**Background**

We supply drive components to builders of small robot arms, who bolt them into their own machines unchanged. They need a compact joint actuator: one unit that turns an arm's link, measures its angle and takes commands from a bus. The arm's cables run outside the joints.

**Goals**

- Carry 3 kg at 0.5 m from the axis, with the axis at any angle.
- Give 18 N·m continuously at 56 rpm and 45 N·m at peak, in both directions, without end stops.
- Draw at most 150 W at the rated point from 42 V DC.
- Keep backlash at the output under 20 minutes of arc.
- Know the output angle at power-up, even if the arm was moved during nine months without supply.
- Let at least three joints share one cable chain at rated load.

**Constraints**

- Length up to 75 mm, diameter up to 90 mm without plugs, mass up to 1.2 kg.
- Fixed side: the arm's bracket has a recess for an 80 mm body and eight M3 screws on a 73 mm circle.
- Moving side: the link has a 32 mm spigot, 3 mm long, and nine M3 screws on a 45 mm circle, in three groups of three, 30° apart within a group. Its face must run at least 4 mm in front of the fixed face.
- Cabling: eight-way, two-row Micro-Fit 3.0 plugs carry power and CAN at 1 Mbit/s. Firmware must be loadable with the joint closed.
- Indoor use in dry air at 25 °C. The bracket sheds 1.2 W/K.
- Volume: about 1,000 actuators a year.
- Price: middle of the market. Cost matters, but not at the expense of torque or size.
- The maker is a precision engineering firm with general machining, gear cutting and assembly. It can buy castings, forgings, mouldings, sheet work, sintered parts, heat treatment, coatings and electronics.

**Design reasoning**

The layout shows two like actuators, one standing on the other. Every figure here is for one.

**What the joint must carry**

1. The payload asks 3 × 9.81 × 0.5 = 14.7 N·m, which leaves 3.3 N·m of the rated 18 for the link. With the axis upright, the same 14.7 N·m tilts the output bearing instead.

2. At 56 rpm the output gives 18 × 5.86 = 106 W. I allow 3.5 A at 42 V, or 147 W, so about 41 W becomes heat.

**Torque from a 10 mm long stator**

3. I buy a frameless outer-rotor motor with a stator 60 mm across and 10 mm long. It is planned for 0.56 N·m rated and 1.4 N·m peak. An inner rotor with a 40 mm air gap would need 10 × (60/40)² = 22.5 mm of iron for the same torque. The joint would then be 79 mm long, over the limit.

4. The peak sets the ratio: 45 / (1.4 × 0.9) = 35.7, so 36:1. The rotor turns at 56 × 36 = 2,016 rpm.

5. The stator is bonded round a sleeve, and both 8 × 16 × 5 rotor bearings sit inside that sleeve, so they add no length. The front one is bonded against a snap ring and locates the rotor. The rear one slides under a wave washer's 12 N.

**36:1 inside an 80 mm body**

6. One planetary stage cannot do it: three planets touch each other before 15:1. A strain wave gear would have less backlash, but it is a dear bought part, and the brief accepts 20 minutes of arc. I use two planetary stages of 1 + 100/20 = 6.

7. Equal tooth numbers let one 100-tooth ring serve both stages. It is also the outer wall, of tempered 42CrMo4, broached in one go.

8. The module is 0.6. At 0.7 the ring's tooth roots would reach radius 35.9 and cut into the M3 threads, which begin at 35.0. At 0.5 the output sun's teeth would bend at about 470 MPa. At 0.6, with 20% for uneven sharing, each output mesh takes 1.2 × 45 / (6 × 0.018) = 500 N. That is 500 / (8 × 0.6 × 0.32) = 325 MPa in the sun's teeth at peak and 130 at rated load. Suns and planets are case-hardened 16MnCr5, whose tooth roots endure about 430 MPa.

9. Faces are 8 mm in the output stage and 3.5 mm in the input stage, which carries a sixth of the torque.

10. Each output planet puts 1,000 N on its pin at peak. A drawn cup needle bearing, 8 × 12 × 8, holds 2,600 N static. The pins are held at both ends, pressed into the flange and supported by the carrier's back plate. The input planets load their posts with only 175 N. Their small ball bearings hold about 218 N static, and the one-sided posts bend at 175 × 1.25 / 6.3 = 35 MPa, little even for soft steel, so both will do.

11. Each sun's own teeth, turned down to 12 mm, are its spline. One hobbing pass cuts both, and no key is needed.

**Holding the arm**

12. A sealed crossed roller bearing, 50 × 66 × 8, carries the output. The tilting load is about 2 × 14,700 / 58 = 510 N, against a rating of several kilonewtons. Two deep-groove bearings 7 mm wide, side by side, would each take 14,700 / 7 = 2,100 N and add 6 mm.

13. Both rings are clamped over shims picked at assembly, so that bearing and shim stand 0.03 mm proud of their seats. Bearings vary in width from 7.88 to 8 mm, and a fixed seat depth would leave some loose.

14. Peak torque leaves through the front ring: 45 / 0.0365 = 1,230 N at the screw circle. With friction of 0.15, each of eight M3 screws must clamp with about 1 kN. The link's nine screws, at radius 22.5 mm, need about 1.5 kN each. The motor housing, behind the ring gear, takes only the motor's own reaction.

15. The screws between gear and motor housing lie deep under the bracket's threads. One 73 mm circle therefore serves the bracket's screws and both rows of housing screws.

**Angle, power and cables**

16. A magnet on the rotor's rear end faces a 14-bit chip. Reading the output directly would need a rod through both suns, or wires past the ring gear. The rotor reading repeats every 10° of output, so a low-power counter keeps the turns. A 48 mAh cell at 5 µA lasts 9,600 hours, or 13 months.

17. Two stacked boards fill the rear bay. The drive board's MOSFETs press a thermal pad against the bulkhead. The socket board carries two bus sockets, opposite each other, and a service socket for firmware. The turn counter, its cell, the processor and the CAN chip are ordinary board parts, which the layout leaves out.

18. Three pins a pole at 5 A are rated for 15 A along the chain: three joints at 3.5 A take 10.5 A. A fourth would make it 14 A, too close to promise before the heating is tested.

19. The phase leads and thermistor pass a slot in the bulkhead, which is then filled with silicone. The leads cross the cap's pocket to keyed plugs, so the drive can be changed without soldering.

20. A 0.3 mm stainless partition keeps gear grease from the motor. The rotor hub's neck runs in it with a 0.25 mm gap, which costs no friction.

**Making 1,000 a year**

- Motor housing, cap, flange, front ring and hub: aluminium, turned and milled or drilled. Castings would need tools, and their bearing seats would still be machined.
- Output carrier: 7075, turned and milled to three pillars between the planets.
- Gear housing: turned from tube, drilled, broached, and nickel plated with teeth and seats masked.
- Suns, planets and rotor shaft: turned, hobbed, case-hardened, with only the seats ground.
- Planet pins: 100Cr6, hardened through and ground, since needles run on them.
- Planet posts: soft C10C, because their ends are riveted.
- Input carrier: 42CrMo4 flat bar, milled and broached.
- Magnet holder: turned from brass hexagon bar.
- Partition: cut by laser.
- Boards: FR4, with their parts soldered on.
- Bought: motor, bearings, springs, shims, screws, dowels, connectors and electronic parts.

**Order of assembly**

1. Fit snap ring, wave washer, bearings and spacer in the sleeve. Bond the stator on and seal its leads.
2. Lower the rotor in and clamp it from behind with the magnet holder. Seal the partition in.
3. On the upturned flange build shim, output bearing, pins, planets and carrier, then lower the gear housing over them. These meshes are made in view.
4. Add the input stage, join gearbox and motor on the dowel while turning the rotor into mesh, and screw them together.
5. Fit outer shim and front ring.
6. Fit pad and boards, plug in the leads and close the cap.

For service, four screws free the cap and four more the boards.

**Check against the brief**

| Target | Verdict |
|---|---|
| 3 kg at 0.5 m | Missed when the supply fails, as there is no brake; under power, to be tested with the rating: asks 14.7 of 18 N·m, without the link's own weight |
| 18 N·m at 56 rpm, 45 N·m peak | To be tested; assumes 90% gear efficiency |
| Both directions, no end stops | Met: nothing limits the turn |
| 150 W | 147 W estimated, which leaves 3 W to hold the brake open; to be tested |
| Heat | Bracket rises 41 / 1.2 = 34 K; winding estimated at 95 °C; the brake's 3 W would add 3 / 1.2 = 2.5 K to both; to be tested |
| Backlash under 20′ | About 14.5′ estimated; to be measured |
| Angle kept nine months | 13 months without supply in all, by cell capacity; counting to be tested |
| Three joints on a chain | 10.5 of 15 A by the pins' rating; heating to be tested |
| Length, diameter | Length 66.5 mm; whether the brake fits in the 8.5 mm left must be shown. Diameter met: 80.1 mm over the label |
| Mass 1.2 kg | About 1.0 kg estimated, before the brake is added; to be weighed with it |
| Bracket and link | Met: body 80 mm, eight M3 on 73 mm, for a bracket recess up to 19 mm deep, where the label begins; recess 32 × 4 mm for the link's 3 mm spigot, nine M3 on 45 mm; output face 5 mm in front, 4 asked |
| Plugs, CAN, firmware access | Sockets provided; bus to be tested |
| Volume | Suited to machining from bar |
| Middle price | Not costed; bought parts and shop hours to be priced before release |

I accept these weak spots, except the first and the sinking arm in the last, which both wait for the brake, and the chain's overload and the braking power, which wait for the buyer's answer:

- There is no brake, so a need is missed: a loaded arm sinks when the supply fails, damped by the shorted phases only while it turns fast enough to power the drive. Before release the rotor needs a spring-applied brake, within the brief's length, mass and power, that has stopped and held a loaded arm on test with the supply off. Holding 18 N·m takes 18 / 36 = 0.5 N·m at the rotor, without counting on friction in the gears. Stopping takes more, but above 45 × 0.9 / 36 = 1.1 N·m the brake could load the gears beyond their peak. Its place, its friction faces and a coil that 3 W can hold open have still to be worked out.
- The encoder sits on the motor side and does not see backlash.
- Two joints at their 9 A peak together exceed the chain's 15 A. Either the arm's controller must keep the sum within it, or such joints need separate supply cables; the buyer has to choose.
- Braking sends power back into the 42 V line, an estimated 200 W at most, which the arm's supply must absorb. It needs a capacitor and a shunt regulator for that, and the buyer has yet to confirm them.
- The socket windows are open, so the joint suits dry rooms only.
- On a poorer heat sink the drive lowers the current from 100 °C in the winding on. A loaded arm can then sink, until the drive has a brake that it must apply before the torque left is too small to hold the arm.

design.py (build123d, millimetres) builds the pieces and their assembly, and ends with product, the parts list, where each made piece names the folder of its shop programs. Its other words: bodies: what moves as one, the first standing still; joins: how the copies of a body hold; joints: a tree, each at 0 in the pose drawn; couples: gears, screws, belts and cables; cables: drawn only; order: each copy with the way it comes from, and how far; show: about six seconds of the product at work; part_of: the larger machine; yearly: how many are made in a year; spec: the ratings, loads, sizes and flows of such a product; drives: what moves each axis; tools: tool points with their payload. Part 1 of 2:

FILE: design.py
"""QDD-PR60-36 joint actuator: outer-rotor motor, two planetary stages (36:1), encoder and CAN drive in one body.

Two like actuators stand one on the other, outputs up. Every round piece has its axis on z.
"""
import math

from build123d import *


# ---------------------------------------------------------------- outside
BODY_D = 80
NECK_D, NECK_L, COLLAR_L = 71, 20, 7.5
GEAR_HOUSING_L = 19
FRONT_RING_T, FRONT_RING_BORE = 6.5, 57.8
FLANGE_D, FLANGE_RISE = 57, 5
RECESS_D, RECESS_DEPTH = 32, 4
CAP_D, CAP_H, CAP_RIM = 69, 8.5, 4.5
CAP_BASE_D = 52  # flat of the cap, inside a shallow cone
BOLT_R, BOLT_COUNT = 36.5, 8
MOUNT_TURN = 180 / BOLT_COUNT  # the M3 mounting holes lie between the front screws
FRONT_SINK_D, FRONT_SINK_DEPTH = 5.8, 3.3
OUTPUT_HOLE_R, OUTPUT_HOLE_STEP = 22.5, 30  # three groups of three M3 holes, between the planet pins
WINDOW_W, WINDOW_H = 16, 7.5  # for a Micro-Fit 3.0 header, 2 x 4
WINDOW_SILL = 0.6  # the cap is sunk under each bus socket, for the scatter of the boards that carry it
LATCH_W = 6.5
LATCH_Y, LATCH_CORNER = 27, 1.6
SLOT_W, SLOT_H = 8, 2.6  # for a JST SUR header, 6 ways
SEAL_LABEL_W, SEAL_LABEL_H, SEAL_LABEL_Z, SEAL_LABEL_TURN = 24, 9.5, 37.7, -3
CODE_LABEL_W, CODE_LABEL_H, CODE_LABEL_Z, CODE_LABEL_TURN = 10, 9.5, 19.2, -1.5
LABEL_T, LABEL_CORNER = 0.1, 0.8
LOWER_TURN, UPPER_TURN = -58, -39  # of each housing about z
OUTPUT_TURN = 11.5  # of the first output planet in its housing
EDGE, SEAM, LEAD_IN = 0.3, 0.2, 0.5  # chamfers

# ---------------------------------------------------------------- fits and threads
GROUND_PRESS, POST_PRESS = 0.02, 0.012  # ground shaft over its hole: 6 to 12 across, and 4 across
PIN_PLAY = 0.03  # of the planet pins in the output carrier and in their needles
BEARING_FIT = 0.005  # k5: shaft over a small bearing's bore
SEAT_FIT = 0.01  # N6: a small bearing's outside over its seat
SLIP_FIT = 0.01  # g5: shaft under a small bearing's bore; no bearing has both rings tight
SEAT_PLAY = 0.02  # G6: seat over a ring that slides, is bonded or is clamped; g6: the flange under the output bearing's bore, 0.009 tight at 70 C
CLAMP_NIP = 0.03  # by which each ring of the output bearing and its shim stand proud of their seat
OUTPUT_SHIM_T = 0.15  # picked at assembly from 0.1 to 0.3, in steps of 0.02, to give that nip on a bearing 7.88 to 8 wide
INNER_SHIM_BORE, OUTER_SHIM_D = 50.5, 65  # these shims lie clear of the turned corners of their seats, R0.2 and R0.4
SPIGOT_PLAY = 0.04  # shaft under hole, also the gap for a bond
THREADS = {2: (0.4, 2.4), 2.5: (0.45, 2.9), 3: (0.5, 3.4), 4: (0.7, 4.5)}  # ISO coarse: pitch, clearance hole
DOWEL_D, DOWEL_L = 3, 6  # ISO 2338
DOWEL_DEPTH, DOWEL_TURN, REAR_DOWEL_R = DOWEL_L / 2 + 0.2, MOUNT_TURN / 2, 37.25
DOWEL_TIGHT, DOWEL_FREE = DOWEL_D - 0.01, DOWEL_D + 0.02

# ---------------------------------------------------------------- bearings: bore, outside, width, inner ring's outside
ROTOR_BEARING = (8, 16, 5, 10.6)  # 688 ZZ, clearance MC4
SMALL_BEARING = (6, 10, 2.5, 7.4)  # MR106, clearance MC5: 0.013 to 0.02, of which a tight ring takes 0.009
PILOT_BEARING = (3, 7, 3, 4.3)  # 683 ZZ, clearance MC5
OUTPUT_BEARING = (50, 66, 8, 56)  # crossed rollers, RA5008 UU C0, with a lip seal on each side
NEEDLE_BORE, NEEDLE_D, NEEDLE_W = 8, 12, 8  # drawn cup HK0808: 2,600 N static, against 1,000 N on the worst planet at 45 N m
PLANET_SEAT_D, SMALL_SEAT_D = (d - SEAT_FIT for d in (NEEDLE_D, SMALL_BEARING[1]))
ROTOR_SEAT_D, SUN_SEAT_D, OUTPUT_SEAT_D = (bearing[1] + SEAT_PLAY for bearing in (ROTOR_BEARING, SMALL_BEARING, OUTPUT_BEARING))
PILOT_SEAT_D = PILOT_BEARING[1] + SEAT_PLAY  # bonded: the seat lies inside the sun's spline, whose press fit narrows it
THRUST_D, THRUST_T, THRUST_PLAY = 14, 0.25, 0.1  # a washer, DIN 988, on each side of an output planet
SHIM_PLAY = 0.05  # of washers and shims on their shafts and in their seats
# The front rotor bearing locates the rotor; a wave washer presses the rear one's sliding outer ring away from it with 12 N.
WAVE_BORE, WAVE_D, WAVE_FITTED, WAVE_FREE = 13, 15.8, 0.5, 0.9
# A wave spring behind the sun bearing's sliding outer ring holds the first carrier on its pilot bearing with 10 N, and takes up 0.8 either way.
SUN_SPRING_BORE, SUN_SPRING_D, SUN_SPRING_FITTED, SUN_SPRING_FREE = 8.2, 9.8, 2.8, 4

# ---------------------------------------------------------------- gears: each stage gives 1 + 100 / 20 = 6
MODULE, PRESSURE_ANGLE = 0.6, 20
SUN_TEETH, PLANET_TEETH, PLANET_COUNT = 20, 40, 3
RING_TEETH = SUN_TEETH + 2 * PLANET_TEETH
STAGE_RATIO = 1 + RING_TEETH / SUN_TEETH
TOOTH_THIN = 0.025  # off each tooth: 0.05 of backlash in a mesh of the first stage
OUTPUT_PLANET_THIN = 0.01  # 0.035 in the second stage; with the bearings' play, under 15 minutes of arc at the flange
ORBIT_R = MODULE * (SUN_TEETH + PLANET_TEETH) / 2
SUN_TIP_D, PLANET_TIP_D, RING_TIP_D = MODULE * (SUN_TEETH + 2), MODULE * (PLANET_TEETH + 2), MODULE * (RING_TEETH - 2)
SPLINE_D, SPLINE_BORE = MODULE * SUN_TEETH, MODULE * (SUN_TEETH - 2)  # a sun's teeth, turned down, are its spline
INPUT_FACE, OUTPUT_FACE = 3.5, NEEDLE_W
RUN_GAP, END_GAP = 0.4, 0.3  # between faces that turn against each other
STAGE_GAP = 0.6  # before and behind the first stage

# ---------------------------------------------------------------- motor, 6010 frameless, 24 slots and 28 poles
STATOR_D, STATOR_BORE, STATOR_L, END_TURN = 60, 34, 10, 2
SLOTS, STATOR_YOKE_D, TOOTH_W, SHOE_T, SLOT_MOUTH = 24, 40, 2.8, 1.2, 1.8
POLES, MAGNET_T, MAGNET_SPAN, AIR_GAP = 28, 1.7, 10.5, 0.4
ROTOR_D, YOKE_L, YOKE_SKIRT = 66.6, 12.3, 0.5
YOKE_BORE = STATOR_D + 2 * (AIR_GAP + MAGNET_T)
TAB_W, TAB_H = 3, 0.8  # two tabs on the yoke drive the hub
KEY_D, KEY_TURN = 2.5, 22.5  # half-round key of the stator
MOTOR_GAP = 0.4  # under and over the end turns

# ---------------------------------------------------------------- electronics
BOARD_D, BOARD_CORNER = 58, 1
SOCKET_BOARD_T, DRIVE_BOARD_T, SPACER_L, SPACER_D = 1.6, 1, 1.5, 4.35
BOARD_SCREW_X, BOARD_SCREW_Y, BOARD_HOLE_D = 16.5, 20, 2.2
WASHER_D, WASHER_T = 4, 1  # they lie inside the cap's lip, and keep the screws' tips inside the bulkhead, away from the winding
BUS_W, BUS_H, BUS_L, BUS_PITCH, BUS_PIN, BUS_TAIL = 15.65, 6.85, 9.9, 3, 0.64, 3.2  # Micro-Fit 3.0, 2 x 4
BUS_BACK_Y = 24.6  # brings the socket's mouth out to the cap's rim, so that any plug seats and latches
SERVICE_W, SERVICE_H, SERVICE_L, SERVICE_PITCH, SERVICE_FRONT_X = 7.1, 1.75, 2.8, 0.8, 33.3  # JST SUR, 6 ways
TONGUE_W, TONGUE_X, TONGUE_ROOM = 10, 34, 5  # of the socket board, over the service socket
HEADER_X, HEADER_Y, HEADER_PITCH, HEADER_ROWS, HEADER_HOLE_D = 22, -1.5, 2, 5, 0.8
POWER_Y, POWER_PITCH, POWER_PIN_D, POWER_COLLAR_D, POWER_HOLE_D = -14, 4.5, 1.2, 2.2, 1.3  # two pins take the 42 V from board to board
PIN_BELOW, PIN_ABOVE = 1.4, 0.5  # ends that stand out of the boards
PHASE_X, PHASE_Y, PHASE_PITCH, PHASE_HOLE_D = -20, -12.5, 3.5, 1.9  # middle pin of the MR30 socket
PHASE_LEG_X, PHASE_LEG_Y, PHASE_LEG_D = 6.5, 10, 1
PHASE_W, PHASE_H, PHASE_BACK, PHASE_MOUTH, PHASE_PLUG_L = 10.7, 5.2, 4.15, 13.25, 6.5  # MR30
LEAD_D, LEAD_BEND, LEAD_PITCH = 1.4, 4.5, 2  # phase leads, 20 AWG silicone
LEAD_Y, LEAD_Z, LEAD_LANE, LEAD_RISE = 12, 5, 1.5, 45  # they cross the cap's pocket side by side, and rise to their plug
LEAD_R, LEAD_TURN = 24, 27  # where they leave the motor, across the bay from that plug
LEAD_SLOT_L, LEAD_SLOT_W, LEAD_SLOT_CORNER = 13, 6.6, 2.6  # in the bulkhead; the ready-made plugs pass it
LEAD_NOTCH_R, LEAD_NOTCH_W = 21.5, 9  # in both boards
PLUG_NOTCH_X, PLUG_NOTCH_W = -11.5, 32  # in the socket board
NTC_D, NTC_LEAD_D, NTC_BEND, NTC_LOOP_Z = 1.6, 0.5, 2, 7
NTC_X, NTC_MOUTH_Y, NTC_H, NTC_PITCH, NTC_PLUG_L = 9, 11.8, 2.9, 1, 2  # JST SH, 2 ways
FET_W, FET_H, FET_PITCH, FET_HIGH_Y, FET_LOW_Y = 3.3, 1, 8, -18.8, -13.6
PAD_W, PAD_L, PAD_T = 21, 10, 0.75  # squeezed to 0.6
ENCODER_H, ENCODER_GAP, MAGNET_D, MAGNET_H = 1.1, 1, 6, 2.5

# ---------------------------------------------------------------- inside of the made pieces
BAY_D, BAY_ROOM, BULKHEAD_T, BOSS_D = 59, 1.6, 1.5, 6  # electronics bay; no part under the bulkhead is over 1.2 high
WELL_D, WELL_Y, WELL_ROOM = 35, -10.7, 2.5  # under the sleeve, up to the MOSFETs: room for the parts that are up to 1.85 high
BOSS_BLEND = 2.6
POCKET_D, PILOT_D, PILOT_L = 67.6, 69, 1.1  # motor pocket, spigot of the gear housing
PARTITION_D, PARTITION_BORE, PARTITION_T, SEALANT = 68.8, 16.5, 0.3, 0.1  # keeps the grease from the motor; a bead of sealant lies between it and the spigot
STATOR_SEAT_D = 38
RELIEF_D, RELIEF_R, RELIEF_COUNT, RELIEF_DEPTH = 5.5, 12.5, 8, 12  # holes in the stator sleeve
SNAP_GROOVE_D, SNAP_GROOVE_W, SNAP_T, SNAP_BORE = 16.6, 1.1, 1, 14
SHIM_D, SHIM_T, ROTOR_SPACER_D = 13, 0.5, 10
CAP_POCKET_D, CAP_FLOOR, CAP_LIP_H, CAP_LIP_BORE = 51, 2, 1.5, 56.6
CAP_STEP = 1.3  # room for the heads of the board screws
CAP_SCREW_R, CAP_SINK_D, CAP_SEAT, CAP_THREAD = 31.5, 4.2, 5.5, 5.7  # four M2 x 8
HOUSING_SINK_D, HOUSING_SEAT, HOUSING_THREAD = 5, 5.5, 5.2  # eight M2.5 x 10 hold the gear housing
FRONT_THREAD, OUTPUT_THREAD, CARRIER_THREAD = 5.6, 6, 7
BEARING_SUNK = 3  # depth of the output bearing in the gear housing
RING_RELIEF_D, FLANGE_SHOULDER_D = 62, 54.5
HUB_L, HUB_WEB, HUB_BOSS_D, HUB_WEB_D, HUB_CAVITY_D, HUB_SPIGOT_L = 2.4, 1.2, 20, 63, 60.8, 1.6
HUB_NECK_D = 16  # runs in the partition as a gap seal
HOLDER_AF, HOLDER_H, HOLDER_STUD_L, HOLDER_NECK_D, HOLDER_NECK_L, SHAFT_THREAD = 10, 3.5, 6, 3, 1.5, 7  # M4
SHAFT_SHORT, SPLINE_SHORT = 0.2, 0.1  # so that the holder clamps bearings, shims and hub
INPUT_CARRIER_T, INPUT_CARRIER_CORNER = 2, 5
POST_HEAD_D, POST_HEAD_H, POST_SHANK_D = 7.2, 0.5, 4
POST_FLARE = 0.4  # the post's end is riveted flush into a countersink, orbitally, so that its bearing seat doesn't swell
INPUT_LIP_D = 8.8  # the input planet's shoulder on its bearing
CARRIER_D, CARRIER_PLATE, CARRIER_HOLE_D, CARRIER_WELL_D, PLANET_ROOM_D = 55, 1.5, 14.4, 22, 26.4
CARRIER_SINK_D, CARRIER_SEAT = 6, 3.2  # three M3 x 12
PIN_END_D, PIN_DEPTH, PIN_SHORT = 6.5, 6, 0.05  # its raceway stops short of the back plate, so that the pillars seat

# ---------------------------------------------------------------- heights in one actuator, from the flat of its cap
Z_HOUSING = CAP_H
Z_GEAR_HOUSING = Z_HOUSING + NECK_L + COLLAR_L
Z_FRONT_RING = Z_GEAR_HOUSING + GEAR_HOUSING_L
LENGTH = Z_FRONT_RING + FRONT_RING_T + FLANGE_RISE
Z_BUS = Z_HOUSING + 3.2  # middle of the bus sockets, which straddle the socket board; 0.35 clear of roof and sill
Z_SOCKET_BOARD = Z_BUS - SOCKET_BOARD_T / 2
Z_DRIVE_BOARD = Z_SOCKET_BOARD + SOCKET_BOARD_T + SPACER_L
Z_LEDGE = Z_DRIVE_BOARD + DRIVE_BOARD_T
Z_BULKHEAD = Z_LEDGE + BAY_ROOM
Z_POCKET = Z_BULKHEAD + BULKHEAD_T
Z_STATOR = Z_POCKET + MOTOR_GAP + END_TURN
Z_HOLDER = Z_LEDGE + ENCODER_H + ENCODER_GAP
Z_REAR_BEARING = Z_HOLDER + HOLDER_H
Z_WAVE = Z_REAR_BEARING + ROTOR_BEARING[2]
Z_SNAP = Z_WAVE + WAVE_FITTED
Z_FRONT_BEARING = Z_SNAP + SNAP_T
Z_SLEEVE = Z_FRONT_BEARING + ROTOR_BEARING[2]
Z_SHAFT = Z_REAR_BEARING + SHAFT_SHORT
Z_HUB = Z_SLEEVE + SHIM_T
Z_YOKE = Z_STATOR - YOKE_SKIRT
Z_WINDING = Z_STATOR - END_TURN - 0.05
Z_PARTITION = Z_GEAR_HOUSING - PILOT_L - SEALANT - PARTITION_T
Z_INPUT_PLANET = Z_PARTITION + PARTITION_T + STAGE_GAP
Z_POST_BEARING = Z_INPUT_PLANET + POST_HEAD_H
Z_INPUT_CARRIER = Z_INPUT_PLANET + INPUT_FACE + END_GAP
Z_CARRIER = Z_INPUT_CARRIER + INPUT_CARRIER_T + STAGE_GAP
Z_OUTPUT_PLANET = Z_CARRIER + CARRIER_PLATE + THRUST_T + THRUST_PLAY
Z_FLANGE = Z_FRONT_RING - BEARING_SUNK
STACK_PIN_L = PIN_BELOW + Z_LEDGE - Z_SOCKET_BOARD + PIN_ABOVE
INPUT_BOSS_H = Z_INPUT_CARRIER - Z_POST_BEARING - SMALL_BEARING[2]
HOUSING_L, FLANGE_L, CARRIER_L = NECK_L + COLLAR_L, LENGTH - Z_FLANGE, Z_FLANGE - Z_CARRIER


# ---------------------------------------------------------------- patterns
def around(radius, count, start=0):
    return [(radius * math.cos(a), radius * math.sin(a)) for a in (math.radians(start + 360 * k / count) for k in range(count))]


FRONT_SCREWS = around(BOLT_R, BOLT_COUNT)
MOUNT_HOLES = around(BOLT_R, BOLT_COUNT, MOUNT_TURN)
REAR_DOWEL, FRONT_DOWEL = around(REAR_DOWEL_R, 1, DOWEL_TURN), around(BOLT_R, 1, DOWEL_TURN + 180)
CAP_SCREWS = around(CAP_SCREW_R, 4, 45)
RELIEF_HOLES = around(RELIEF_R, RELIEF_COUNT)
KEY_AT = around(STATOR_BORE / 2, 1, KEY_TURN)
PLANET_SPOTS = around(ORBIT_R, PLANET_COUNT)
CARRIER_SCREWS = around(ORBIT_R, PLANET_COUNT, 180 / PLANET_COUNT)
OUTPUT_HOLES = [p for k in (-1, 0, 1) for p in around(OUTPUT_HOLE_R, PLANET_COUNT, 180 / PLANET_COUNT + k * OUTPUT_HOLE_STEP)]
BOARD_SCREWS = [(i * BOARD_SCREW_X, j * BOARD_SCREW_Y) for i, j in ((1, 1), (-1, 1), (-1, -1), (1, -1))]
HEADER_PINS = [(HEADER_X + (i - 0.5) * HEADER_PITCH, HEADER_Y + ((HEADER_ROWS - 1) / 2 - j) * HEADER_PITCH) for j in range(HEADER_ROWS) for i in (0, 1)]
POWER_PINS = [(HEADER_X, POWER_Y + k * POWER_PITCH) for k in (0, 1)]
PHASE_PINS = [(PHASE_X + k * PHASE_PITCH, PHASE_Y) for k in (-1, 0, 1)]
PHASE_LEGS = [(PHASE_X + k * PHASE_LEG_X, PHASE_Y + PHASE_LEG_Y) for k in (-1, 1)]
FET_SPOTS = [(k * FET_PITCH, y) for k in (-1, 0, 1) for y in (FET_HIGH_Y, FET_LOW_Y)]
BUS_COLUMNS = [(k - 1.5) * BUS_PITCH for k in range(4)]
LEAD_EXIT = Rot(0, 0, LEAD_TURN) * Pos(LEAD_R, 0)
*LEAD_ROOTS, NTC_ROOT = [tuple((LEAD_EXIT * Pos(0, (k - 1.5) * LEAD_PITCH)).position)[:2] for k in range(4)]


# ---------------------------------------------------------------- turned sections: corners (radius, z) or (radius, z, chamfer)
def chamfered(corners):
    points = []
    for k, (r, z, *size) in enumerate(corners):
        for other in (corners[k - 1], corners[(k + 1) % len(corners)]) if size else ():
            share = size[0] / math.dist((r, z), other[:2])
            points.append((r + (other[0] - r) * share, z + (other[1] - z) * share))
        points += [] if size else [(r, z)]
    return points


def half_section(corners):
    with BuildSketch(Plane.XZ) as sketch:
        with BuildLine():
            Polyline(chamfered(corners), close=True)
        make_face()
    return sketch.sketch


CAP_SECTION = [
    (0, 0), (CAP_BASE_D / 2, 0), (CAP_D / 2, CAP_H - CAP_RIM), (CAP_D / 2, CAP_H, SEAM),
    ((BAY_D - SPIGOT_PLAY) / 2, CAP_H), ((BAY_D - SPIGOT_PLAY) / 2, CAP_H + CAP_LIP_H, EDGE),
    (CAP_LIP_BORE / 2, CAP_H + CAP_LIP_H), (CAP_LIP_BORE / 2, CAP_H - CAP_STEP),
    (CAP_POCKET_D / 2, CAP_H - CAP_STEP, EDGE), (CAP_POCKET_D / 2, CAP_FLOOR), (0, CAP_FLOOR)]

MOTOR_HOUSING_SECTION = [
    (ROTOR_SEAT_D / 2, Z_LEDGE - Z_HOUSING), (BAY_D / 2, Z_LEDGE - Z_HOUSING), (BAY_D / 2, 0, EDGE),
    (NECK_D / 2, 0, SEAM), (NECK_D / 2, NECK_L), (BODY_D / 2, NECK_L, EDGE), (BODY_D / 2, HOUSING_L, SEAM),
    (PILOT_D / 2, HOUSING_L, EDGE), (PILOT_D / 2, Z_PARTITION - Z_HOUSING), (POCKET_D / 2, Z_PARTITION - Z_HOUSING),
    (POCKET_D / 2, Z_SLEEVE - Z_HOUSING), (ROTOR_SEAT_D / 2, Z_SLEEVE - Z_HOUSING, EDGE)]

GEAR_HOUSING_SECTION = [
    (RING_TIP_D / 2, -PILOT_L, LEAD_IN), ((PILOT_D - SPIGOT_PLAY) / 2, -PILOT_L, EDGE),
    ((PILOT_D - SPIGOT_PLAY) / 2, 0), (BODY_D / 2, 0, SEAM), (BODY_D / 2, GEAR_HOUSING_L, SEAM),
    (OUTPUT_SEAT_D / 2, GEAR_HOUSING_L, EDGE), (OUTPUT_SEAT_D / 2, GEAR_HOUSING_L - BEARING_SUNK),
    (RING_RELIEF_D / 2, GEAR_HOUSING_L - BEARING_SUNK), (RING_RELIEF_D / 2, GEAR_HOUSING_L - BEARING_SUNK - END_GAP),
    (RING_TIP_D / 2, GEAR_HOUSING_L - BEARING_SUNK - END_GAP, LEAD_IN)]

CLAMPED_W = OUTPUT_BEARING[2] + OUTPUT_SHIM_T - CLAMP_NIP
FRONT_RING_SECTION = [
    (OUTPUT_SEAT_D / 2, 0, EDGE), (BODY_D / 2, 0, SEAM), (BODY_D / 2, FRONT_RING_T, SEAM),
    (FRONT_RING_BORE / 2, FRONT_RING_T, SEAM), (FRONT_RING_BORE / 2, CLAMPED_W - BEARING_SUNK, EDGE),
    (OUTPUT_SEAT_D / 2, CLAMPED_W - BEARING_SUNK)]

SUN_SEAT_DEPTH = SMALL_BEARING[2] + SUN_SPRING_FITTED
FLANGE_SECTION = [
    (0, SUN_SEAT_DEPTH), (SUN_SEAT_D / 2, SUN_SEAT_DEPTH), (SUN_SEAT_D / 2, 0, LEAD_IN),
    ((OUTPUT_BEARING[0] - SEAT_PLAY) / 2, 0, LEAD_IN), ((OUTPUT_BEARING[0] - SEAT_PLAY) / 2, CLAMPED_W),
    (FLANGE_SHOULDER_D / 2, CLAMPED_W), (FLANGE_SHOULDER_D / 2, OUTPUT_BEARING[2] + RUN_GAP),
    (FLANGE_D / 2, OUTPUT_BEARING[2] + RUN_GAP), (FLANGE_D / 2, FLANGE_L, LEAD_IN),
    (RECESS_D / 2, FLANGE_L, LEAD_IN), (RECESS_D / 2, FLANGE_L - RECESS_DEPTH), (0, FLANGE_L - RECESS_DEPTH)]

CARRIER_SECTION = [
    (CARRIER_HOLE_D / 2, 0, EDGE), (CARRIER_D / 2, 0, LEAD_IN), (CARRIER_D / 2, CARRIER_L, EDGE),
    (CARRIER_WELL_D / 2, CARRIER_L), (CARRIER_WELL_D / 2, CARRIER_PLATE), (CARRIER_HOLE_D / 2, CARRIER_PLATE)]

HUB_FLANGE_Z, HUB_WEB_Z = Z_YOKE + YOKE_L - Z_HUB, Z_STATOR + STATOR_L + END_TURN + MOTOR_GAP - Z_HUB
HUB_SECTION = [
    (SPLINE_BORE / 2, 0), (HUB_CAVITY_D / 2, 0), (HUB_CAVITY_D / 2, HUB_FLANGE_Z - HUB_SPIGOT_L),
    ((YOKE_BORE - SPIGOT_PLAY) / 2, HUB_FLANGE_Z - HUB_SPIGOT_L, EDGE), ((YOKE_BORE - SPIGOT_PLAY) / 2, HUB_FLANGE_Z),
    (ROTOR_D / 2, HUB_FLANGE_Z), (ROTOR_D / 2, HUB_FLANGE_Z + TAB_H), (HUB_WEB_D / 2, HUB_FLANGE_Z + TAB_H),
    (HUB_WEB_D / 2, HUB_WEB_Z + HUB_WEB, EDGE), (HUB_NECK_D / 2, HUB_WEB_Z + HUB_WEB), (HUB_NECK_D / 2, HUB_L, SEAM), (SPLINE_BORE / 2, HUB_L, EDGE)]

SHAFT_SPLINE_Z, SHAFT_SUN_Z = Z_HUB + SPLINE_SHORT - Z_SHAFT, Z_HUB + HUB_L - Z_SHAFT
SHAFT_PILOT_Z = Z_INPUT_CARRIER - Z_SHAFT
SHAFT_L = SHAFT_PILOT_Z + PILOT_BEARING[2]
SHAFT_SECTION = [
    (0, 0), ((ROTOR_BEARING[0] + BEARING_FIT) / 2, 0, LEAD_IN), ((ROTOR_BEARING[0] + BEARING_FIT) / 2, SHAFT_SPLINE_Z),
    ((SPLINE_D + GROUND_PRESS) / 2, SHAFT_SPLINE_Z, EDGE), ((SPLINE_D + GROUND_PRESS) / 2, SHAFT_SUN_Z),
    (SUN_TIP_D / 2, SHAFT_SUN_Z), (SUN_TIP_D / 2, SHAFT_PILOT_Z - END_GAP, EDGE),
    (PILOT_BEARING[3] / 2, SHAFT_PILOT_Z - END_GAP), (PILOT_BEARING[3] / 2, SHAFT_PILOT_Z),
    ((PILOT_BEARING[0] - SLIP_FIT) / 2, SHAFT_PILOT_Z), ((PILOT_BEARING[0] - SLIP_FIT) / 2, SHAFT_L, EDGE), (0, SHAFT_L)]

SUN_JOURNAL_Z = Z_FLANGE - Z_INPUT_CARRIER
SUN_L = SUN_JOURNAL_Z + SMALL_BEARING[2]
SUN_RELIEF_D = 6  # clears the pilot bearing's inner ring and shield
SUN_SECTION = [
    (0, PILOT_BEARING[2] + 1), (SUN_RELIEF_D / 2, PILOT_BEARING[2] + 1), (SUN_RELIEF_D / 2, PILOT_BEARING[2]),
    (PILOT_SEAT_D / 2, PILOT_BEARING[2]), (PILOT_SEAT_D / 2, 0, EDGE),
    ((SPLINE_D + GROUND_PRESS) / 2, 0, EDGE), ((SPLINE_D + GROUND_PRESS) / 2, INPUT_CARRIER_T),
    (SUN_TIP_D / 2, INPUT_CARRIER_T), (SUN_TIP_D / 2, SUN_JOURNAL_Z - END_GAP, EDGE),
    (POST_HEAD_D / 2, SUN_JOURNAL_Z - END_GAP), (POST_HEAD_D / 2, SUN_JOURNAL_Z),
    ((SMALL_BEARING[0] + BEARING_FIT) / 2, SUN_JOURNAL_Z), ((SMALL_BEARING[0] + BEARING_FIT) / 2, SUN_L, EDGE), (0, SUN_L)]

OUTPUT_PLANET_SECTION = [(PLANET_SEAT_D / 2, 0, EDGE), (PLANET_TIP_D / 2, 0, EDGE), (PLANET_TIP_D / 2, OUTPUT_FACE, EDGE), (PLANET_SEAT_D / 2, OUTPUT_FACE)]
INPUT_PLANET_SECTION = [
    (SMALL_SEAT_D / 2, 0, EDGE), (PLANET_TIP_D / 2, 0, EDGE), (PLANET_TIP_D / 2, INPUT_FACE, EDGE),
    (INPUT_LIP_D / 2, INPUT_FACE), (INPUT_LIP_D / 2, POST_HEAD_H + SMALL_BEARING[2]), (SMALL_SEAT_D / 2, POST_HEAD_H + SMALL_BEARING[2])]

POST_SHANK_Z = POST_HEAD_H + SMALL_BEARING[2]
POST_L = POST_SHANK_Z + INPUT_BOSS_H + INPUT_CARRIER_T
POST_SECTION = [
    (0, 0), (POST_HEAD_D / 2, 0, SEAM), (POST_HEAD_D / 2, POST_HEAD_H),
    ((SMALL_BEARING[0] - SLIP_FIT) / 2, POST_HEAD_H), ((SMALL_BEARING[0] - SLIP_FIT) / 2, POST_SHANK_Z, EDGE),
    ((POST_SHANK_D + POST_PRESS) / 2, POST_SHANK_Z), ((POST_SHANK_D + POST_PRESS) / 2, POST_L - POST_FLARE),
    (POST_SHANK_D / 2 + POST_FLARE, POST_L), (0, POST_L)]

PIN_RACE_Z, PIN_L = CARRIER_PLATE + PIN_SHORT, CARRIER_L + PIN_DEPTH - LEAD_IN
PIN_SECTION = [
    (0, 0), (PIN_END_D / 2, 0, EDGE), (PIN_END_D / 2, PIN_RACE_Z), (NEEDLE_BORE / 2, PIN_RACE_Z, SEAM), (NEEDLE_BORE / 2, CARRIER_L),
    ((PIN_END_D + GROUND_PRESS) / 2, CARRIER_L), ((PIN_END_D + GROUND_PRESS) / 2, PIN_L, LEAD_IN), (0, PIN_L)]

HOLDER_CORNER_R = HOLDER_AF / 2 / math.cos(math.radians(30))
HOLDER_LAND_R, HOLDER_POCKET_D = HOLDER_AF / 2 - 0.1, MAGNET_D + 0.05
HOLDER_SECTION = [
    (0, MAGNET_H), (HOLDER_POCKET_D / 2, MAGNET_H), (HOLDER_POCKET_D / 2, 0, EDGE),
    (HOLDER_LAND_R, 0), (HOLDER_CORNER_R, LEAD_IN), (HOLDER_CORNER_R, HOLDER_H - LEAD_IN), (HOLDER_LAND_R, HOLDER_H),
    (HOLDER_NECK_D / 2, HOLDER_H), (HOLDER_NECK_D / 2, HOLDER_H + HOLDER_NECK_L), (2, HOLDER_H + HOLDER_NECK_L),
    (2, HOLDER_H + HOLDER_STUD_L, LEAD_IN), (0, HOLDER_H + HOLDER_STUD_L)]


# ---------------------------------------------------------------- teeth and holes
GEAR_FORMS = {  # teeth, root radius, tip radius, thinning; a broached hole is the gear that would fill it
    "sun": (SUN_TEETH, MODULE * (SUN_TEETH / 2 - 1.25), SUN_TIP_D / 2 + 0.05, TOOTH_THIN),
    "input planet": (PLANET_TEETH, MODULE * (PLANET_TEETH / 2 - 1.25), PLANET_TIP_D / 2 + 0.05, TOOTH_THIN),
    "output planet": (PLANET_TEETH, MODULE * (PLANET_TEETH / 2 - 1.25), PLANET_TIP_D / 2 + 0.05, OUTPUT_PLANET_THIN),
    "ring": (RING_TEETH, RING_TIP_D / 2 - 0.05, MODULE * (RING_TEETH / 2 + 1.25), -TOOTH_THIN),
    "spline": (SUN_TEETH, SPLINE_BORE / 2 - 0.05, SPLINE_D / 2, TOOTH_THIN)}


def flank(form, steps=2):
    """(radius, degrees from the tooth's middle) up an involute flank, which is radial under the base circle."""
    teeth, root, tip, thin = GEAR_FORMS[form]
    pressure = math.radians(PRESSURE_ANGLE)
    base = MODULE * teeth / 2 * math.cos(pressure)
    start, points = max(root, base), []
    for radius in [root] * (root < base) + [start + (tip - start) * k / steps for k in range(steps + 1)]:
        roll = math.acos(min(base / radius, 1))
        half = (math.pi / 2 - thin / MODULE) / teeth + math.tan(pressure) - pressure - math.tan(roll) + roll
        points.append((radius, math.degrees(half)))
    return points


def gear_outline(form):
    """All teeth of a form; the first points along x."""
    teeth, root, tip, _ = GEAR_FORMS[form]
    pitch, side, edges = 360 / teeth, flank(form), []
    for middle in (k * pitch for k in range(teeth)):
        rising, falling = ([around(r, 1, middle + way * half)[0] for r, half in side] for way in (-1, 1))
        for points in (rising, falling):
            edges += [Edge.make_three_point_arc(*points[-3:])] + [Edge.make_line(*points[:2])] * (len(points) > 3)
        edges.append(Edge.make_three_point_arc(rising[-1], around(tip, 1, middle)[0], falling[-1]))
        edges.append(Edge.make_three_point_arc(falling[0], around(root, 1, middle + pitch / 2)[0], around(root, 1, middle + pitch - side[0][1])[0]))
    return Face(Wire(edges))


def on_face(z, spots, below=False):
    """Places for holes that go down from a face at z, or up from it."""
    return [Location((x, y, z), (180 * below, 0, 0)) for x, y in spots]


def drill_depth(size, thread_depth):
    return thread_depth + 1.5 * THREADS[size][0] + 0.05


def tapped(places, size, depth):
    """Blind tapped holes with a chamfered mouth, for subtracting."""
    core, bottom = (size - THREADS[size][0]) / 2, drill_depth(size, depth)
    return sunk(places, [(size / 2 + SEAM, 0), (size / 2, -SEAM), (size / 2, -depth), (core, -depth), (core, -bottom), (0, -bottom - 0.36 * core)])


def reamed(places, d, depth):
    """Blind reamed holes with a lead-in, for subtracting."""
    pilot, bottom = reamer_pilot(d) / 2, depth + 0.6
    return sunk(places, [(d / 2 + EDGE, 0), (d / 2, -EDGE), (d / 2, -depth), (pilot, -depth), (pilot, -bottom), (0, -bottom - 0.36 * pilot)])


def reamer_pilot(d):
    return round(d - 0.2, 1)


def sunk(places, wall):
    hole = Solid.revolve(Face(Wire.make_polygon([(r, 0, z) for r, z in [(0, 0), *wall]])), 360, Axis.Z)
    return [place * hole for place in places]


UP, DOWN = (0, 0, 1), (0, 0, -1)
ON_FLOOR = (Align.CENTER, Align.CENTER, Align.MIN)
HANGING = (Align.CENTER, Align.CENTER, Align.MAX)


# ---------------------------------------------------------------- housings
def make_rear_cap():
    with BuildPart() as cap:
        revolve(half_section(CAP_SECTION), Axis.Z)
        with BuildSketch(Plane.XY.offset(CAP_H - WINDOW_SILL)):  # lip and rim make way for the bus sockets
            Rectangle(WINDOW_W, BODY_D)
        extrude(amount=WINDOW_SILL + CAP_LIP_H, mode=Mode.SUBTRACT)
        with BuildSketch():  # notches for the plugs' latches
            with PolarLocations(LATCH_Y + CAP_D / 4, 2, 90):
                RectangleRounded(CAP_D / 2, LATCH_W, LATCH_CORNER)
        extrude(amount=CAP_H, mode=Mode.SUBTRACT)
        with Locations(on_face(0, CAP_SCREWS, below=True)):
            CounterBoreHole(THREADS[2][1] / 2, CAP_SINK_D / 2, CAP_SEAT, CAP_H)
    return cap.part


def bay_outline():
    """The room over the drive board, which leaves four bosses for its screws."""
    with BuildSketch(Plane.XY.offset(Z_LEDGE - Z_HOUSING)) as sketch:
        Circle(BAY_D / 2)
        with Locations([Location(spot, math.degrees(math.atan2(spot[1], spot[0]))) * Pos(BOSS_D, 0) for spot in BOARD_SCREWS]):
            SlotCenterToCenter(2 * BOSS_D, BOSS_D, mode=Mode.SUBTRACT)
        fillet([v for v in sketch.vertices() if math.hypot(v.X, v.Y) > BAY_D / 2 - 0.01 and abs(v.Y) > 1], BOSS_BLEND)
    return sketch.sketch


def well_outline():
    """The deeper middle of that room, which leaves a flat for the thermal pad."""
    with BuildSketch(Plane.XY.offset(Z_LEDGE - Z_HOUSING)) as sketch:
        Circle(WELL_D / 2)
        with Locations((0, WELL_Y)):
            Rectangle(WELL_D, WELL_D, align=(Align.CENTER, Align.MAX), mode=Mode.SUBTRACT)
        fillet([v for v in sketch.vertices() if v.Y < -1], BOSS_BLEND)
    return sketch.sketch


def make_motor_housing():
    floor, seat, sleeve = Z_POCKET - Z_HOUSING, Z_STATOR - Z_HOUSING, Z_SLEEVE - Z_HOUSING
    sleeve_r, bore_r = (STATOR_BORE - SPIGOT_PLAY) / 2, ROTOR_SEAT_D / 2
    with BuildPart() as housing:
        revolve(half_section(MOTOR_HOUSING_SECTION), Axis.Z)
        # motor pocket round the stator sleeve
        revolve(half_section([(sleeve_r - EDGE, sleeve), (sleeve_r, sleeve - EDGE), (sleeve_r, seat), (STATOR_SEAT_D / 2, seat), (STATOR_SEAT_D / 2, floor),
                              (POCKET_D / 2, floor), (POCKET_D / 2, sleeve)]), Axis.Z, mode=Mode.SUBTRACT)
        with Locations(on_face(sleeve, RELIEF_HOLES)):
            Cylinder(RELIEF_D / 2, RELIEF_DEPTH, align=HANGING, mode=Mode.SUBTRACT)
        with Locations(on_face(sleeve, KEY_AT)):
            Cylinder(KEY_D / 2, sleeve - seat, align=HANGING, mode=Mode.SUBTRACT)
        with Locations((0, 0, Z_SNAP + SNAP_T / 2 - Z_HOUSING)):
            Cylinder(SNAP_GROOVE_D / 2, SNAP_GROOVE_W, mode=Mode.SUBTRACT)
        # electronics bay and the way of the leads
        extrude(bay_outline(), BAY_ROOM, mode=Mode.SUBTRACT)
        extrude(well_outline(), WELL_ROOM, mode=Mode.SUBTRACT)
        with Locations(on_face(Z_LEDGE + WELL_ROOM - Z_HOUSING, [(0, 0)], below=True)):
            CounterSinkHole(bore_r, bore_r + EDGE, EDGE, 90)
        with BuildSketch(Plane.XY.offset(floor)):
            with Locations(LEAD_EXIT):
                RectangleRounded(LEAD_SLOT_W, LEAD_SLOT_L, LEAD_SLOT_CORNER)
        extrude(amount=-BULKHEAD_T, mode=Mode.SUBTRACT)
        with Locations(on_face(floor, BOARD_SCREWS)):
            Cylinder(2 / 2, Z_POCKET - Z_LEDGE, align=HANGING, mode=Mode.SUBTRACT)  # M2
        # windows of the bus sockets; the second one is opposite the first
        with PolarLocations(NECK_D / 2, 2, 90):
            Box(NECK_D - 2 * BUS_BACK_Y, WINDOW_W, WINDOW_H, align=ON_FLOOR, mode=Mode.SUBTRACT)
        # service slot, and behind it the room for the socket board's tongue
        with Locations((NECK_D / 2, 0, 0)):
            Box(NECK_D - BOARD_D, SLOT_W, SLOT_H, align=ON_FLOOR, mode=Mode.SUBTRACT)
        with BuildSketch():
            with Locations((TONGUE_X + END_GAP - TONGUE_W / 2, 0)):
                RectangleRounded(TONGUE_W, TONGUE_W + 1, LATCH_CORNER)
        extrude(amount=TONGUE_ROOM, mode=Mode.SUBTRACT)
        add(tapped(on_face(0, CAP_SCREWS, below=True), 2, CAP_THREAD), mode=Mode.SUBTRACT)
        add(tapped(on_face(HOUSING_L, MOUNT_HOLES), 2.5, HOUSING_THREAD), mode=Mode.SUBTRACT)
        add(reamed(on_face(HOUSING_L, REAR_DOWEL), DOWEL_TIGHT, DOWEL_DEPTH), mode=Mode.SUBTRACT)
    return housing.part


def make_gear_housing():
    """The ring gear of both stages, which is also the outer wall."""
    with BuildPart() as housing:
        revolve(half_section(GEAR_HOUSING_SECTION), Axis.Z)
        with Locations(on_face(GEAR_HOUSING_L, MOUNT_HOLES)):
            CounterBoreHole(THREADS[2.5][1] / 2, HOUSING_SINK_D / 2, GEAR_HOUSING_L - HOUSING_SEAT, GEAR_HOUSING_L)
        add(tapped(on_face(GEAR_HOUSING_L, FRONT_SCREWS), 3, FRONT_THREAD), mode=Mode.SUBTRACT)
        add(reamed(on_face(GEAR_HOUSING_L, FRONT_DOWEL), DOWEL_TIGHT, DOWEL_DEPTH), mode=Mode.SUBTRACT)
        add(reamed(on_face(0, REAR_DOWEL, below=True), DOWEL_FREE, DOWEL_DEPTH), mode=Mode.SUBTRACT)
        extrude(gear_outline("ring"), GEAR_HOUSING_L, UP, both=True, mode=Mode.SUBTRACT)
    return housing.part


def make_partition():
    with BuildPart() as partition:
        with BuildSketch():
            Circle(PARTITION_D / 2)
            Circle(PARTITION_BORE / 2, mode=Mode.SUBTRACT)
        extrude(amount=PARTITION_T)
    return partition.part


def make_front_ring():
    with BuildPart() as ring:
        revolve(half_section(FRONT_RING_SECTION), Axis.Z)
        with Locations(on_face(FRONT_RING_T, FRONT_SCREWS)):
            CounterBoreHole(THREADS[3][1] / 2, FRONT_SINK_D / 2, FRONT_SINK_DEPTH, FRONT_RING_T)
            CounterSinkHole(FRONT_SINK_D / 2, FRONT_SINK_D / 2 + SEAM / 2, SEAM, 90)
        with Locations(on_face(FRONT_RING_T, MOUNT_HOLES)):
            CounterSinkHole(3 / 2, 3 / 2 + EDGE, FRONT_RING_T, 90)  # M3
        add(reamed(on_face(0, FRONT_DOWEL, below=True), DOWEL_FREE, DOWEL_DEPTH), mode=Mode.SUBTRACT)
    return ring.part


# ---------------------------------------------------------------- output stage
def make_output_flange():
    with BuildPart() as flange:
        revolve(half_section(FLANGE_SECTION), Axis.Z)
        add(tapped(on_face(FLANGE_L, OUTPUT_HOLES), 3, OUTPUT_THREAD), mode=Mode.SUBTRACT)
        add(tapped(on_face(0, CARRIER_SCREWS, below=True), 3, CARRIER_THREAD), mode=Mode.SUBTRACT)
        add(reamed(on_face(0, PLANET_SPOTS, below=True), PIN_END_D, PIN_DEPTH), mode=Mode.SUBTRACT)
    return flange.part


def make_output_carrier():
    """Back plate with three pillars: it holds the pins' far ends and clamps the output bearing's inner ring."""
    with BuildPart() as carrier:
        revolve(half_section(CARRIER_SECTION), Axis.Z)
        with Locations(on_face(CARRIER_PLATE, PLANET_SPOTS)):
            Cylinder(PLANET_ROOM_D / 2, CARRIER_L, align=ON_FLOOR, mode=Mode.SUBTRACT)
            CounterSinkHole((PIN_END_D + PIN_PLAY) / 2, PIN_END_D / 2 + EDGE, CARRIER_PLATE, 90)
        with Locations(on_face(0, CARRIER_SCREWS, below=True)):
            CounterBoreHole(THREADS[3][1] / 2, CARRIER_SINK_D / 2, CARRIER_SEAT, CARRIER_L)
    return carrier.part


def make_planet_pin():
    with BuildPart() as pin:
        revolve(half_section(PIN_SECTION), Axis.Z)
    return pin.part


def make_output_planet():
    with BuildPart() as planet:
        revolve(half_section(OUTPUT_PLANET_SECTION), Axis.Z)
        extrude(gear_outline("output planet"), OUTPUT_FACE, UP, mode=Mode.INTERSECT)
    return planet.part


def make_output_sun():
    with BuildPart() as sun:
        revolve(half_section(SUN_SECTION), Axis.Z)
        extrude(gear_outline("sun"), SUN_L, UP, mode=Mode.INTERSECT)
    return sun.part


# ---------------------------------------------------------------- input stage
def make_input_carrier():
    with BuildPart() as carrier:
        with BuildSketch() as plate:
            RegularPolygon(ORBIT_R + 2 * INPUT_CARRIER_CORNER, PLANET_COUNT)
            fillet(plate.vertices(), INPUT_CARRIER_CORNER)
        extrude(amount=INPUT_CARRIER_T)
        with Locations(on_face(0, PLANET_SPOTS)):
            Cylinder(POST_HEAD_D / 2, INPUT_BOSS_H, align=HANGING)
        with Locations(on_face(-INPUT_BOSS_H, PLANET_SPOTS, below=True)):
            CounterSinkHole(POST_SHANK_D / 2, POST_SHANK_D / 2 + EDGE, INPUT_BOSS_H + INPUT_CARRIER_T, 90)
        with Locations(on_face(INPUT_CARRIER_T, PLANET_SPOTS)):
            CounterSinkHole(POST_SHANK_D / 2, POST_SHANK_D / 2 + POST_FLARE, INPUT_CARRIER_T, 90)
        with Locations(on_face(INPUT_CARRIER_T, [(0, 0)])):
            CounterSinkHole(SPLINE_BORE / 2, SPLINE_BORE / 2 + EDGE, INPUT_CARRIER_T, 90)
        extrude(gear_outline("spline"), INPUT_CARRIER_T, UP, mode=Mode.SUBTRACT)
    return carrier.part


def make_planet_post():
    with BuildPart() as post:
        revolve(half_section(POST_SECTION), Axis.Z)
    return post.part


def make_input_planet():
    with BuildPart() as planet:
        revolve(half_section(INPUT_PLANET_SECTION), Axis.Z)
        extrude(gear_outline("input planet"), INPUT_FACE, UP, mode=Mode.INTERSECT)
    return planet.part


# ---------------------------------------------------------------- rotor
def make_rotor_shaft():
    """Shaft and input sun in one."""
    with BuildPart() as shaft:
        revolve(half_section(SHAFT_SECTION), Axis.Z)
        extrude(gear_outline("sun"), SHAFT_L, UP, mode=Mode.INTERSECT)
        add(tapped(on_face(0, [(0, 0)], below=True), 4, SHAFT_THREAD), mode=Mode.SUBTRACT)
    return shaft.part


def make_rotor_hub():
    with BuildPart() as hub:
        revolve(half_section(HUB_SECTION), Axis.Z)
        with BuildSketch():  # room for the end turns
            Circle(HUB_CAVITY_D / 2)
            Circle(HUB_BOSS_D / 2, mode=Mode.SUBTRACT)
        extrude(amount=HUB_WEB_Z, mode=Mode.SUBTRACT)
        with BuildSketch(Plane.XY.offset(HUB_FLANGE_Z)):  # notches for the yoke's tabs
            with PolarLocations(HUB_WEB_D / 2 + TAB_W, 2):
                RectangleRounded(2 * TAB_W, TAB_W + 0.1, 1)
        extrude(amount=TAB_H, mode=Mode.SUBTRACT)
        extrude(gear_outline("spline"), HUB_L, UP, mode=Mode.SUBTRACT)
    return hub.part


def make_magnet_holder():
    with BuildPart() as holder:
        revolve(half_section(HOLDER_SECTION), Axis.Z)
        with BuildSketch():
            RegularPolygon(HOLDER_AF / 2, 6, major_radius=False)
        extrude(amount=HOLDER_H + HOLDER_STUD_L, mode=Mode.INTERSECT)
    return holder.part


# ---------------------------------------------------------------- boards
def round_corners(sketch):
    corners = [v for v in sketch.vertices() if abs(v.Y) > 0.01]
    return sketch.faces()[0].fillet_2d(BOARD_CORNER, corners)


def drive_board_outline():
    with BuildSketch() as outline:
        Circle(BOARD_D / 2)
        with PolarLocations(BOARD_D / 2, 2, 90):
            Rectangle(BOARD_D - 2 * (BUS_BACK_Y - END_GAP), WINDOW_W + 2 * BOARD_CORNER, mode=Mode.SUBTRACT)
        with PolarLocations(LEAD_NOTCH_R, 1, LEAD_TURN):
            Rectangle(BOARD_D / 2, LEAD_NOTCH_W, align=(Align.MIN, Align.CENTER), mode=Mode.SUBTRACT)
    return round_corners(outline.sketch)

def socket_board_outline():
    with BuildSketch() as outline:
        Circle(BOARD_D / 2)
        Rectangle(TONGUE_X, TONGUE_W, align=(Align.MIN, Align.CENTER))
        with PolarLocations(BOARD_D / 2, 2, 90):
            Rectangle(BOARD_D - 2 * BUS_BACK_Y, WINDOW_W + 2 * BOARD_CORNER, mode=Mode.SUBTRACT)
        with PolarLocations(LEAD_NOTCH_R, 1, LEAD_TURN):
            Rectangle(BOARD_D / 2, LEAD_NOTCH_W, align=(Align.MIN, Align.CENTER), mode=Mode.SUBTRACT)
        with Locations((PLUG_NOTCH_X, 0)):
            Rectangle(BOARD_D / 2, PLUG_NOTCH_W, align=(Align.MAX, Align.CENTER), mode=Mode.SUBTRACT)
    return round_corners(outline.sketch)


def make_drive_board():
    with BuildPart() as board:
        extrude(drive_board_outline(), DRIVE_BOARD_T)
        for spots, d in ((BOARD_SCREWS, BOARD_HOLE_D), (HEADER_PINS, HEADER_HOLE_D), (POWER_PINS, POWER_HOLE_D), (PHASE_PINS, PHASE_HOLE_D), (PHASE_LEGS, PHASE_LEG_D)):
            with Locations(spots):
                Hole(d / 2)
    return board.part


def make_socket_board():
    with BuildPart() as board:
        extrude(socket_board_outline(), SOCKET_BOARD_T)
        for spots, d in ((BOARD_SCREWS, BOARD_HOLE_D), (HEADER_PINS, HEADER_HOLE_D), (POWER_PINS, POWER_HOLE_D)):
            with Locations(spots):
                Hole(d / 2)
    return board.part


# ---------------------------------------------------------------- bought: motor
def make_stator_core():
    with BuildPart() as core:
        with BuildSketch():
            Circle(STATOR_D / 2)
            Circle(STATOR_D / 2 - SHOE_T, mode=Mode.SUBTRACT)
            with PolarLocations(STATOR_D / 2, SLOTS, 180 / SLOTS):
                Rectangle(4 * SHOE_T, SLOT_MOUTH, mode=Mode.SUBTRACT)
            with PolarLocations((STATOR_D + STATOR_YOKE_D) / 4, SLOTS):
                Rectangle((STATOR_D - STATOR_YOKE_D) / 2 - SHOE_T, TOOTH_W)
            with PolarLocations(STATOR_YOKE_D / 2, SLOTS):
                Rectangle(2 * SHOE_T, TOOTH_W)
            Circle(STATOR_YOKE_D / 2)
            Circle(STATOR_BORE / 2, mode=Mode.SUBTRACT)
            with Locations(KEY_AT):
                Circle((KEY_D - 0.1) / 2)
        extrude(amount=STATOR_L)
    return core.part


def make_stator_winding():
    """A coil on each tooth; the crossovers and the star point are laced into a ring underneath."""
    inner, outer = STATOR_YOKE_D / 2 + EDGE, STATOR_D / 2 - SHOE_T - LEAD_IN
    with BuildPart() as coil:
        for radius in (inner, outer):
            with BuildSketch(Plane.YZ.offset(radius)):
                RectangleRounded(2 * radius * math.tan(math.pi / SLOTS) - RUN_GAP, STATOR_L + 2 * END_TURN, END_TURN - 0.2)
        loft(ruled=True)
        Box(STATOR_D, TOOTH_W, STATOR_L, mode=Mode.SUBTRACT)
    with BuildPart() as winding:
        with Locations((0, 0, STATOR_L / 2)), PolarLocations(0, SLOTS):
            add(coil.part)
        revolve(half_section([(inner - LEAD_IN, -END_TURN - 0.05), (outer - 1, -END_TURN - 0.05), (outer - 1, -END_TURN + 0.6), (inner - LEAD_IN, -END_TURN + 0.6)]), Axis.Z)
    return winding.part


def make_magnet_ring():
    with BuildPart() as ring:
        revolve(half_section([(YOKE_BORE / 2, 0), (ROTOR_D / 2, 0), (ROTOR_D / 2, YOKE_L), (YOKE_BORE / 2, YOKE_L, EDGE)]), Axis.Z)
        magnet = half_section([(r, YOKE_SKIRT + z) for r, z in ((YOKE_BORE / 2 - MAGNET_T, 0), (YOKE_BORE / 2, 0), (YOKE_BORE / 2, STATOR_L), (YOKE_BORE / 2 - MAGNET_T, STATOR_L))])
        with PolarLocations(0, POLES, 1):
            add(revolve(magnet, Axis.Z, MAGNET_SPAN, mode=Mode.PRIVATE))
        with BuildSketch(Plane.XY.offset(YOKE_L)):
            Circle(ROTOR_D / 2)
            Circle(YOKE_BORE / 2 + EDGE, mode=Mode.SUBTRACT)
            Rectangle(2 * ROTOR_D, TAB_W, mode=Mode.INTERSECT)
        extrude(amount=TAB_H)
    return ring.part


def make_thermistor():
    with BuildPart() as bead:
        Cylinder(NTC_D / 2, NTC_D, align=HANGING)
        fillet(bead.edges().filter_by(GeomType.CIRCLE), EDGE)
    return bead.part


def make_lead_seal():
    """Silicone that fills the slot in the bulkhead, round the leads and the thermistor."""
    with BuildPart() as seal:
        with BuildSketch():
            with Locations(LEAD_EXIT):
                RectangleRounded(LEAD_SLOT_W, LEAD_SLOT_L, LEAD_SLOT_CORNER)
            with Locations(LEAD_ROOTS):
                Circle(LEAD_D / 2, mode=Mode.SUBTRACT)
            with Locations(NTC_ROOT):
                Circle(NTC_D / 2, mode=Mode.SUBTRACT)
        extrude(amount=BULKHEAD_T)
    return seal.part


# ---------------------------------------------------------------- bought: bearings and fasteners
def make_inner_ring(bearing):
    bore, _, width, split = bearing
    edge = 0.15 if bore < 20 else LEAD_IN
    with BuildPart() as ring:
        revolve(half_section([(bore / 2, 0, edge), (split / 2, 0), (split / 2, width), (bore / 2, width, edge)]), Axis.Z)
    return ring.part


def make_outer_ring(bearing):
    # Balls or rollers, cage and any shields or seals are one band with this ring, a little under its faces
    bore, outside, width, split = bearing
    edge, inner, land = 0.15 if bore < 20 else LEAD_IN, split / 2 + 0.02, (outside - split + bore) / 2 + 0.1
    with BuildPart() as ring:
        revolve(half_section([(inner, EDGE), (land, EDGE), (land, 0), (outside / 2, 0, edge), (outside / 2, width, edge),
                              (land, width), (land, width - EDGE), (inner, width - EDGE)]), Axis.Z)
    return ring.part


def make_needle_bearing():
    # Cup, cage and needles are one sleeve
    inner, outer = (NEEDLE_BORE + PIN_PLAY) / 2, NEEDLE_D / 2
    with BuildPart() as bearing:
        revolve(half_section([(inner, 0, EDGE), (outer, 0, EDGE), (outer, NEEDLE_W, EDGE), (inner, NEEDLE_W, EDGE)]), Axis.Z)
    return bearing.part


def make_cap_screw(size, length):
    """ISO 4762."""
    head_d, key = {2: (3.8, 1.5), 2.5: (4.5, 2), 3: (5.5, 2.5)}[size]
    with BuildPart() as screw:
        revolve(half_section([(0, -length), (size / 2, -length, 0.12 * size), (size / 2, 0), (head_d / 2, 0), (head_d / 2, size, 0.09 * size), (0, size)]), Axis.Z)
        with BuildSketch(Plane.XY.offset(size)):
            RegularPolygon(key / 2, 6, major_radius=False)
        extrude(amount=-0.55 * size, mode=Mode.SUBTRACT)
    return screw.part


def make_rod(d, length, edge):
    with BuildPart() as rod:
        Cylinder(d / 2, length, align=ON_FLOOR)
        chamfer(rod.edges().filter_by(GeomType.CIRCLE), edge)
    return rod.part


def make_washer(bore, outside, thickness, gap=0):
    # A wave washer or wave spring is the ring that it fills when fitted
    with BuildPart() as washer:
        with BuildSketch():
            Circle(outside / 2)
            Circle(bore / 2, mode=Mode.SUBTRACT)
            if gap:
                Rectangle(outside, gap, align=(Align.MIN, Align.CENTER), mode=Mode.SUBTRACT)
        extrude(amount=thickness)
    return washer.part


def make_label(diameter, width, height):
    """Blank, wrapped round the body on its +x side."""
    with BuildPart() as label:
        with BuildSketch(Plane.YZ):
            RectangleRounded(width, height, LABEL_CORNER)
        extrude(amount=diameter)
        Cylinder(diameter / 2 + LABEL_T, 2 * height, rotation=(0, 0, 180), mode=Mode.INTERSECT)
        Cylinder(diameter / 2, 2 * height, rotation=(0, 0, 180), mode=Mode.SUBTRACT)
    return label.part


# ---------------------------------------------------------------- bought: on the boards
def make_bus_socket():
    """Micro-Fit 3.0, 2 x 4: mouth toward -y, catch below, tails soldered to both faces of the board."""
    with BuildPart() as socket:
        Box(BUS_W, BUS_L, BUS_H, align=(Align.CENTER, Align.MAX, Align.CENTER))
        with BuildSketch(Plane.XZ.offset(BUS_L)):
            with GridLocations(BUS_PITCH, BUS_PITCH, 4, 2):
                RectangleRounded(2.55, 2.55, EDGE)
                Rectangle(BUS_PIN, BUS_PIN, mode=Mode.SUBTRACT)
        extrude(amount=-7.4, mode=Mode.SUBTRACT)
        with Locations((0, -BUS_L, 0)):
            Box(4 * BUS_PITCH + 1, 2, 2 * BUS_PITCH - 0.3, mode=Mode.SUBTRACT)
        with Locations([(x, -BUS_L / 2, BUS_H / 2) for x in (-2.5, 2.5)]):  # stand-off ribs
            Box(1, BUS_L, 0.45, align=ON_FLOOR)
        with BuildSketch(Plane.YZ):  # catch for the plug's latch
            with BuildLine():
                Polyline((-BUS_L, -BUS_H / 2), (-BUS_L + 2, -BUS_H / 2 - 1.4), (-BUS_L + 2.8, -BUS_H / 2 - 1.4), (-BUS_L + 2.8, -BUS_H / 2), close=True)
            make_face()
        extrude(amount=0.7, both=True)
        with Locations([(x, BUS_TAIL / 2, way * (SOCKET_BOARD_T + BUS_PITCH + BUS_PIN) / 4) for x in BUS_COLUMNS for way in (-1, 1)]):
            Box(BUS_PIN, BUS_TAIL, (BUS_PITCH + BUS_PIN - SOCKET_BOARD_T) / 2)  # each tail with its solder
    return socket.part
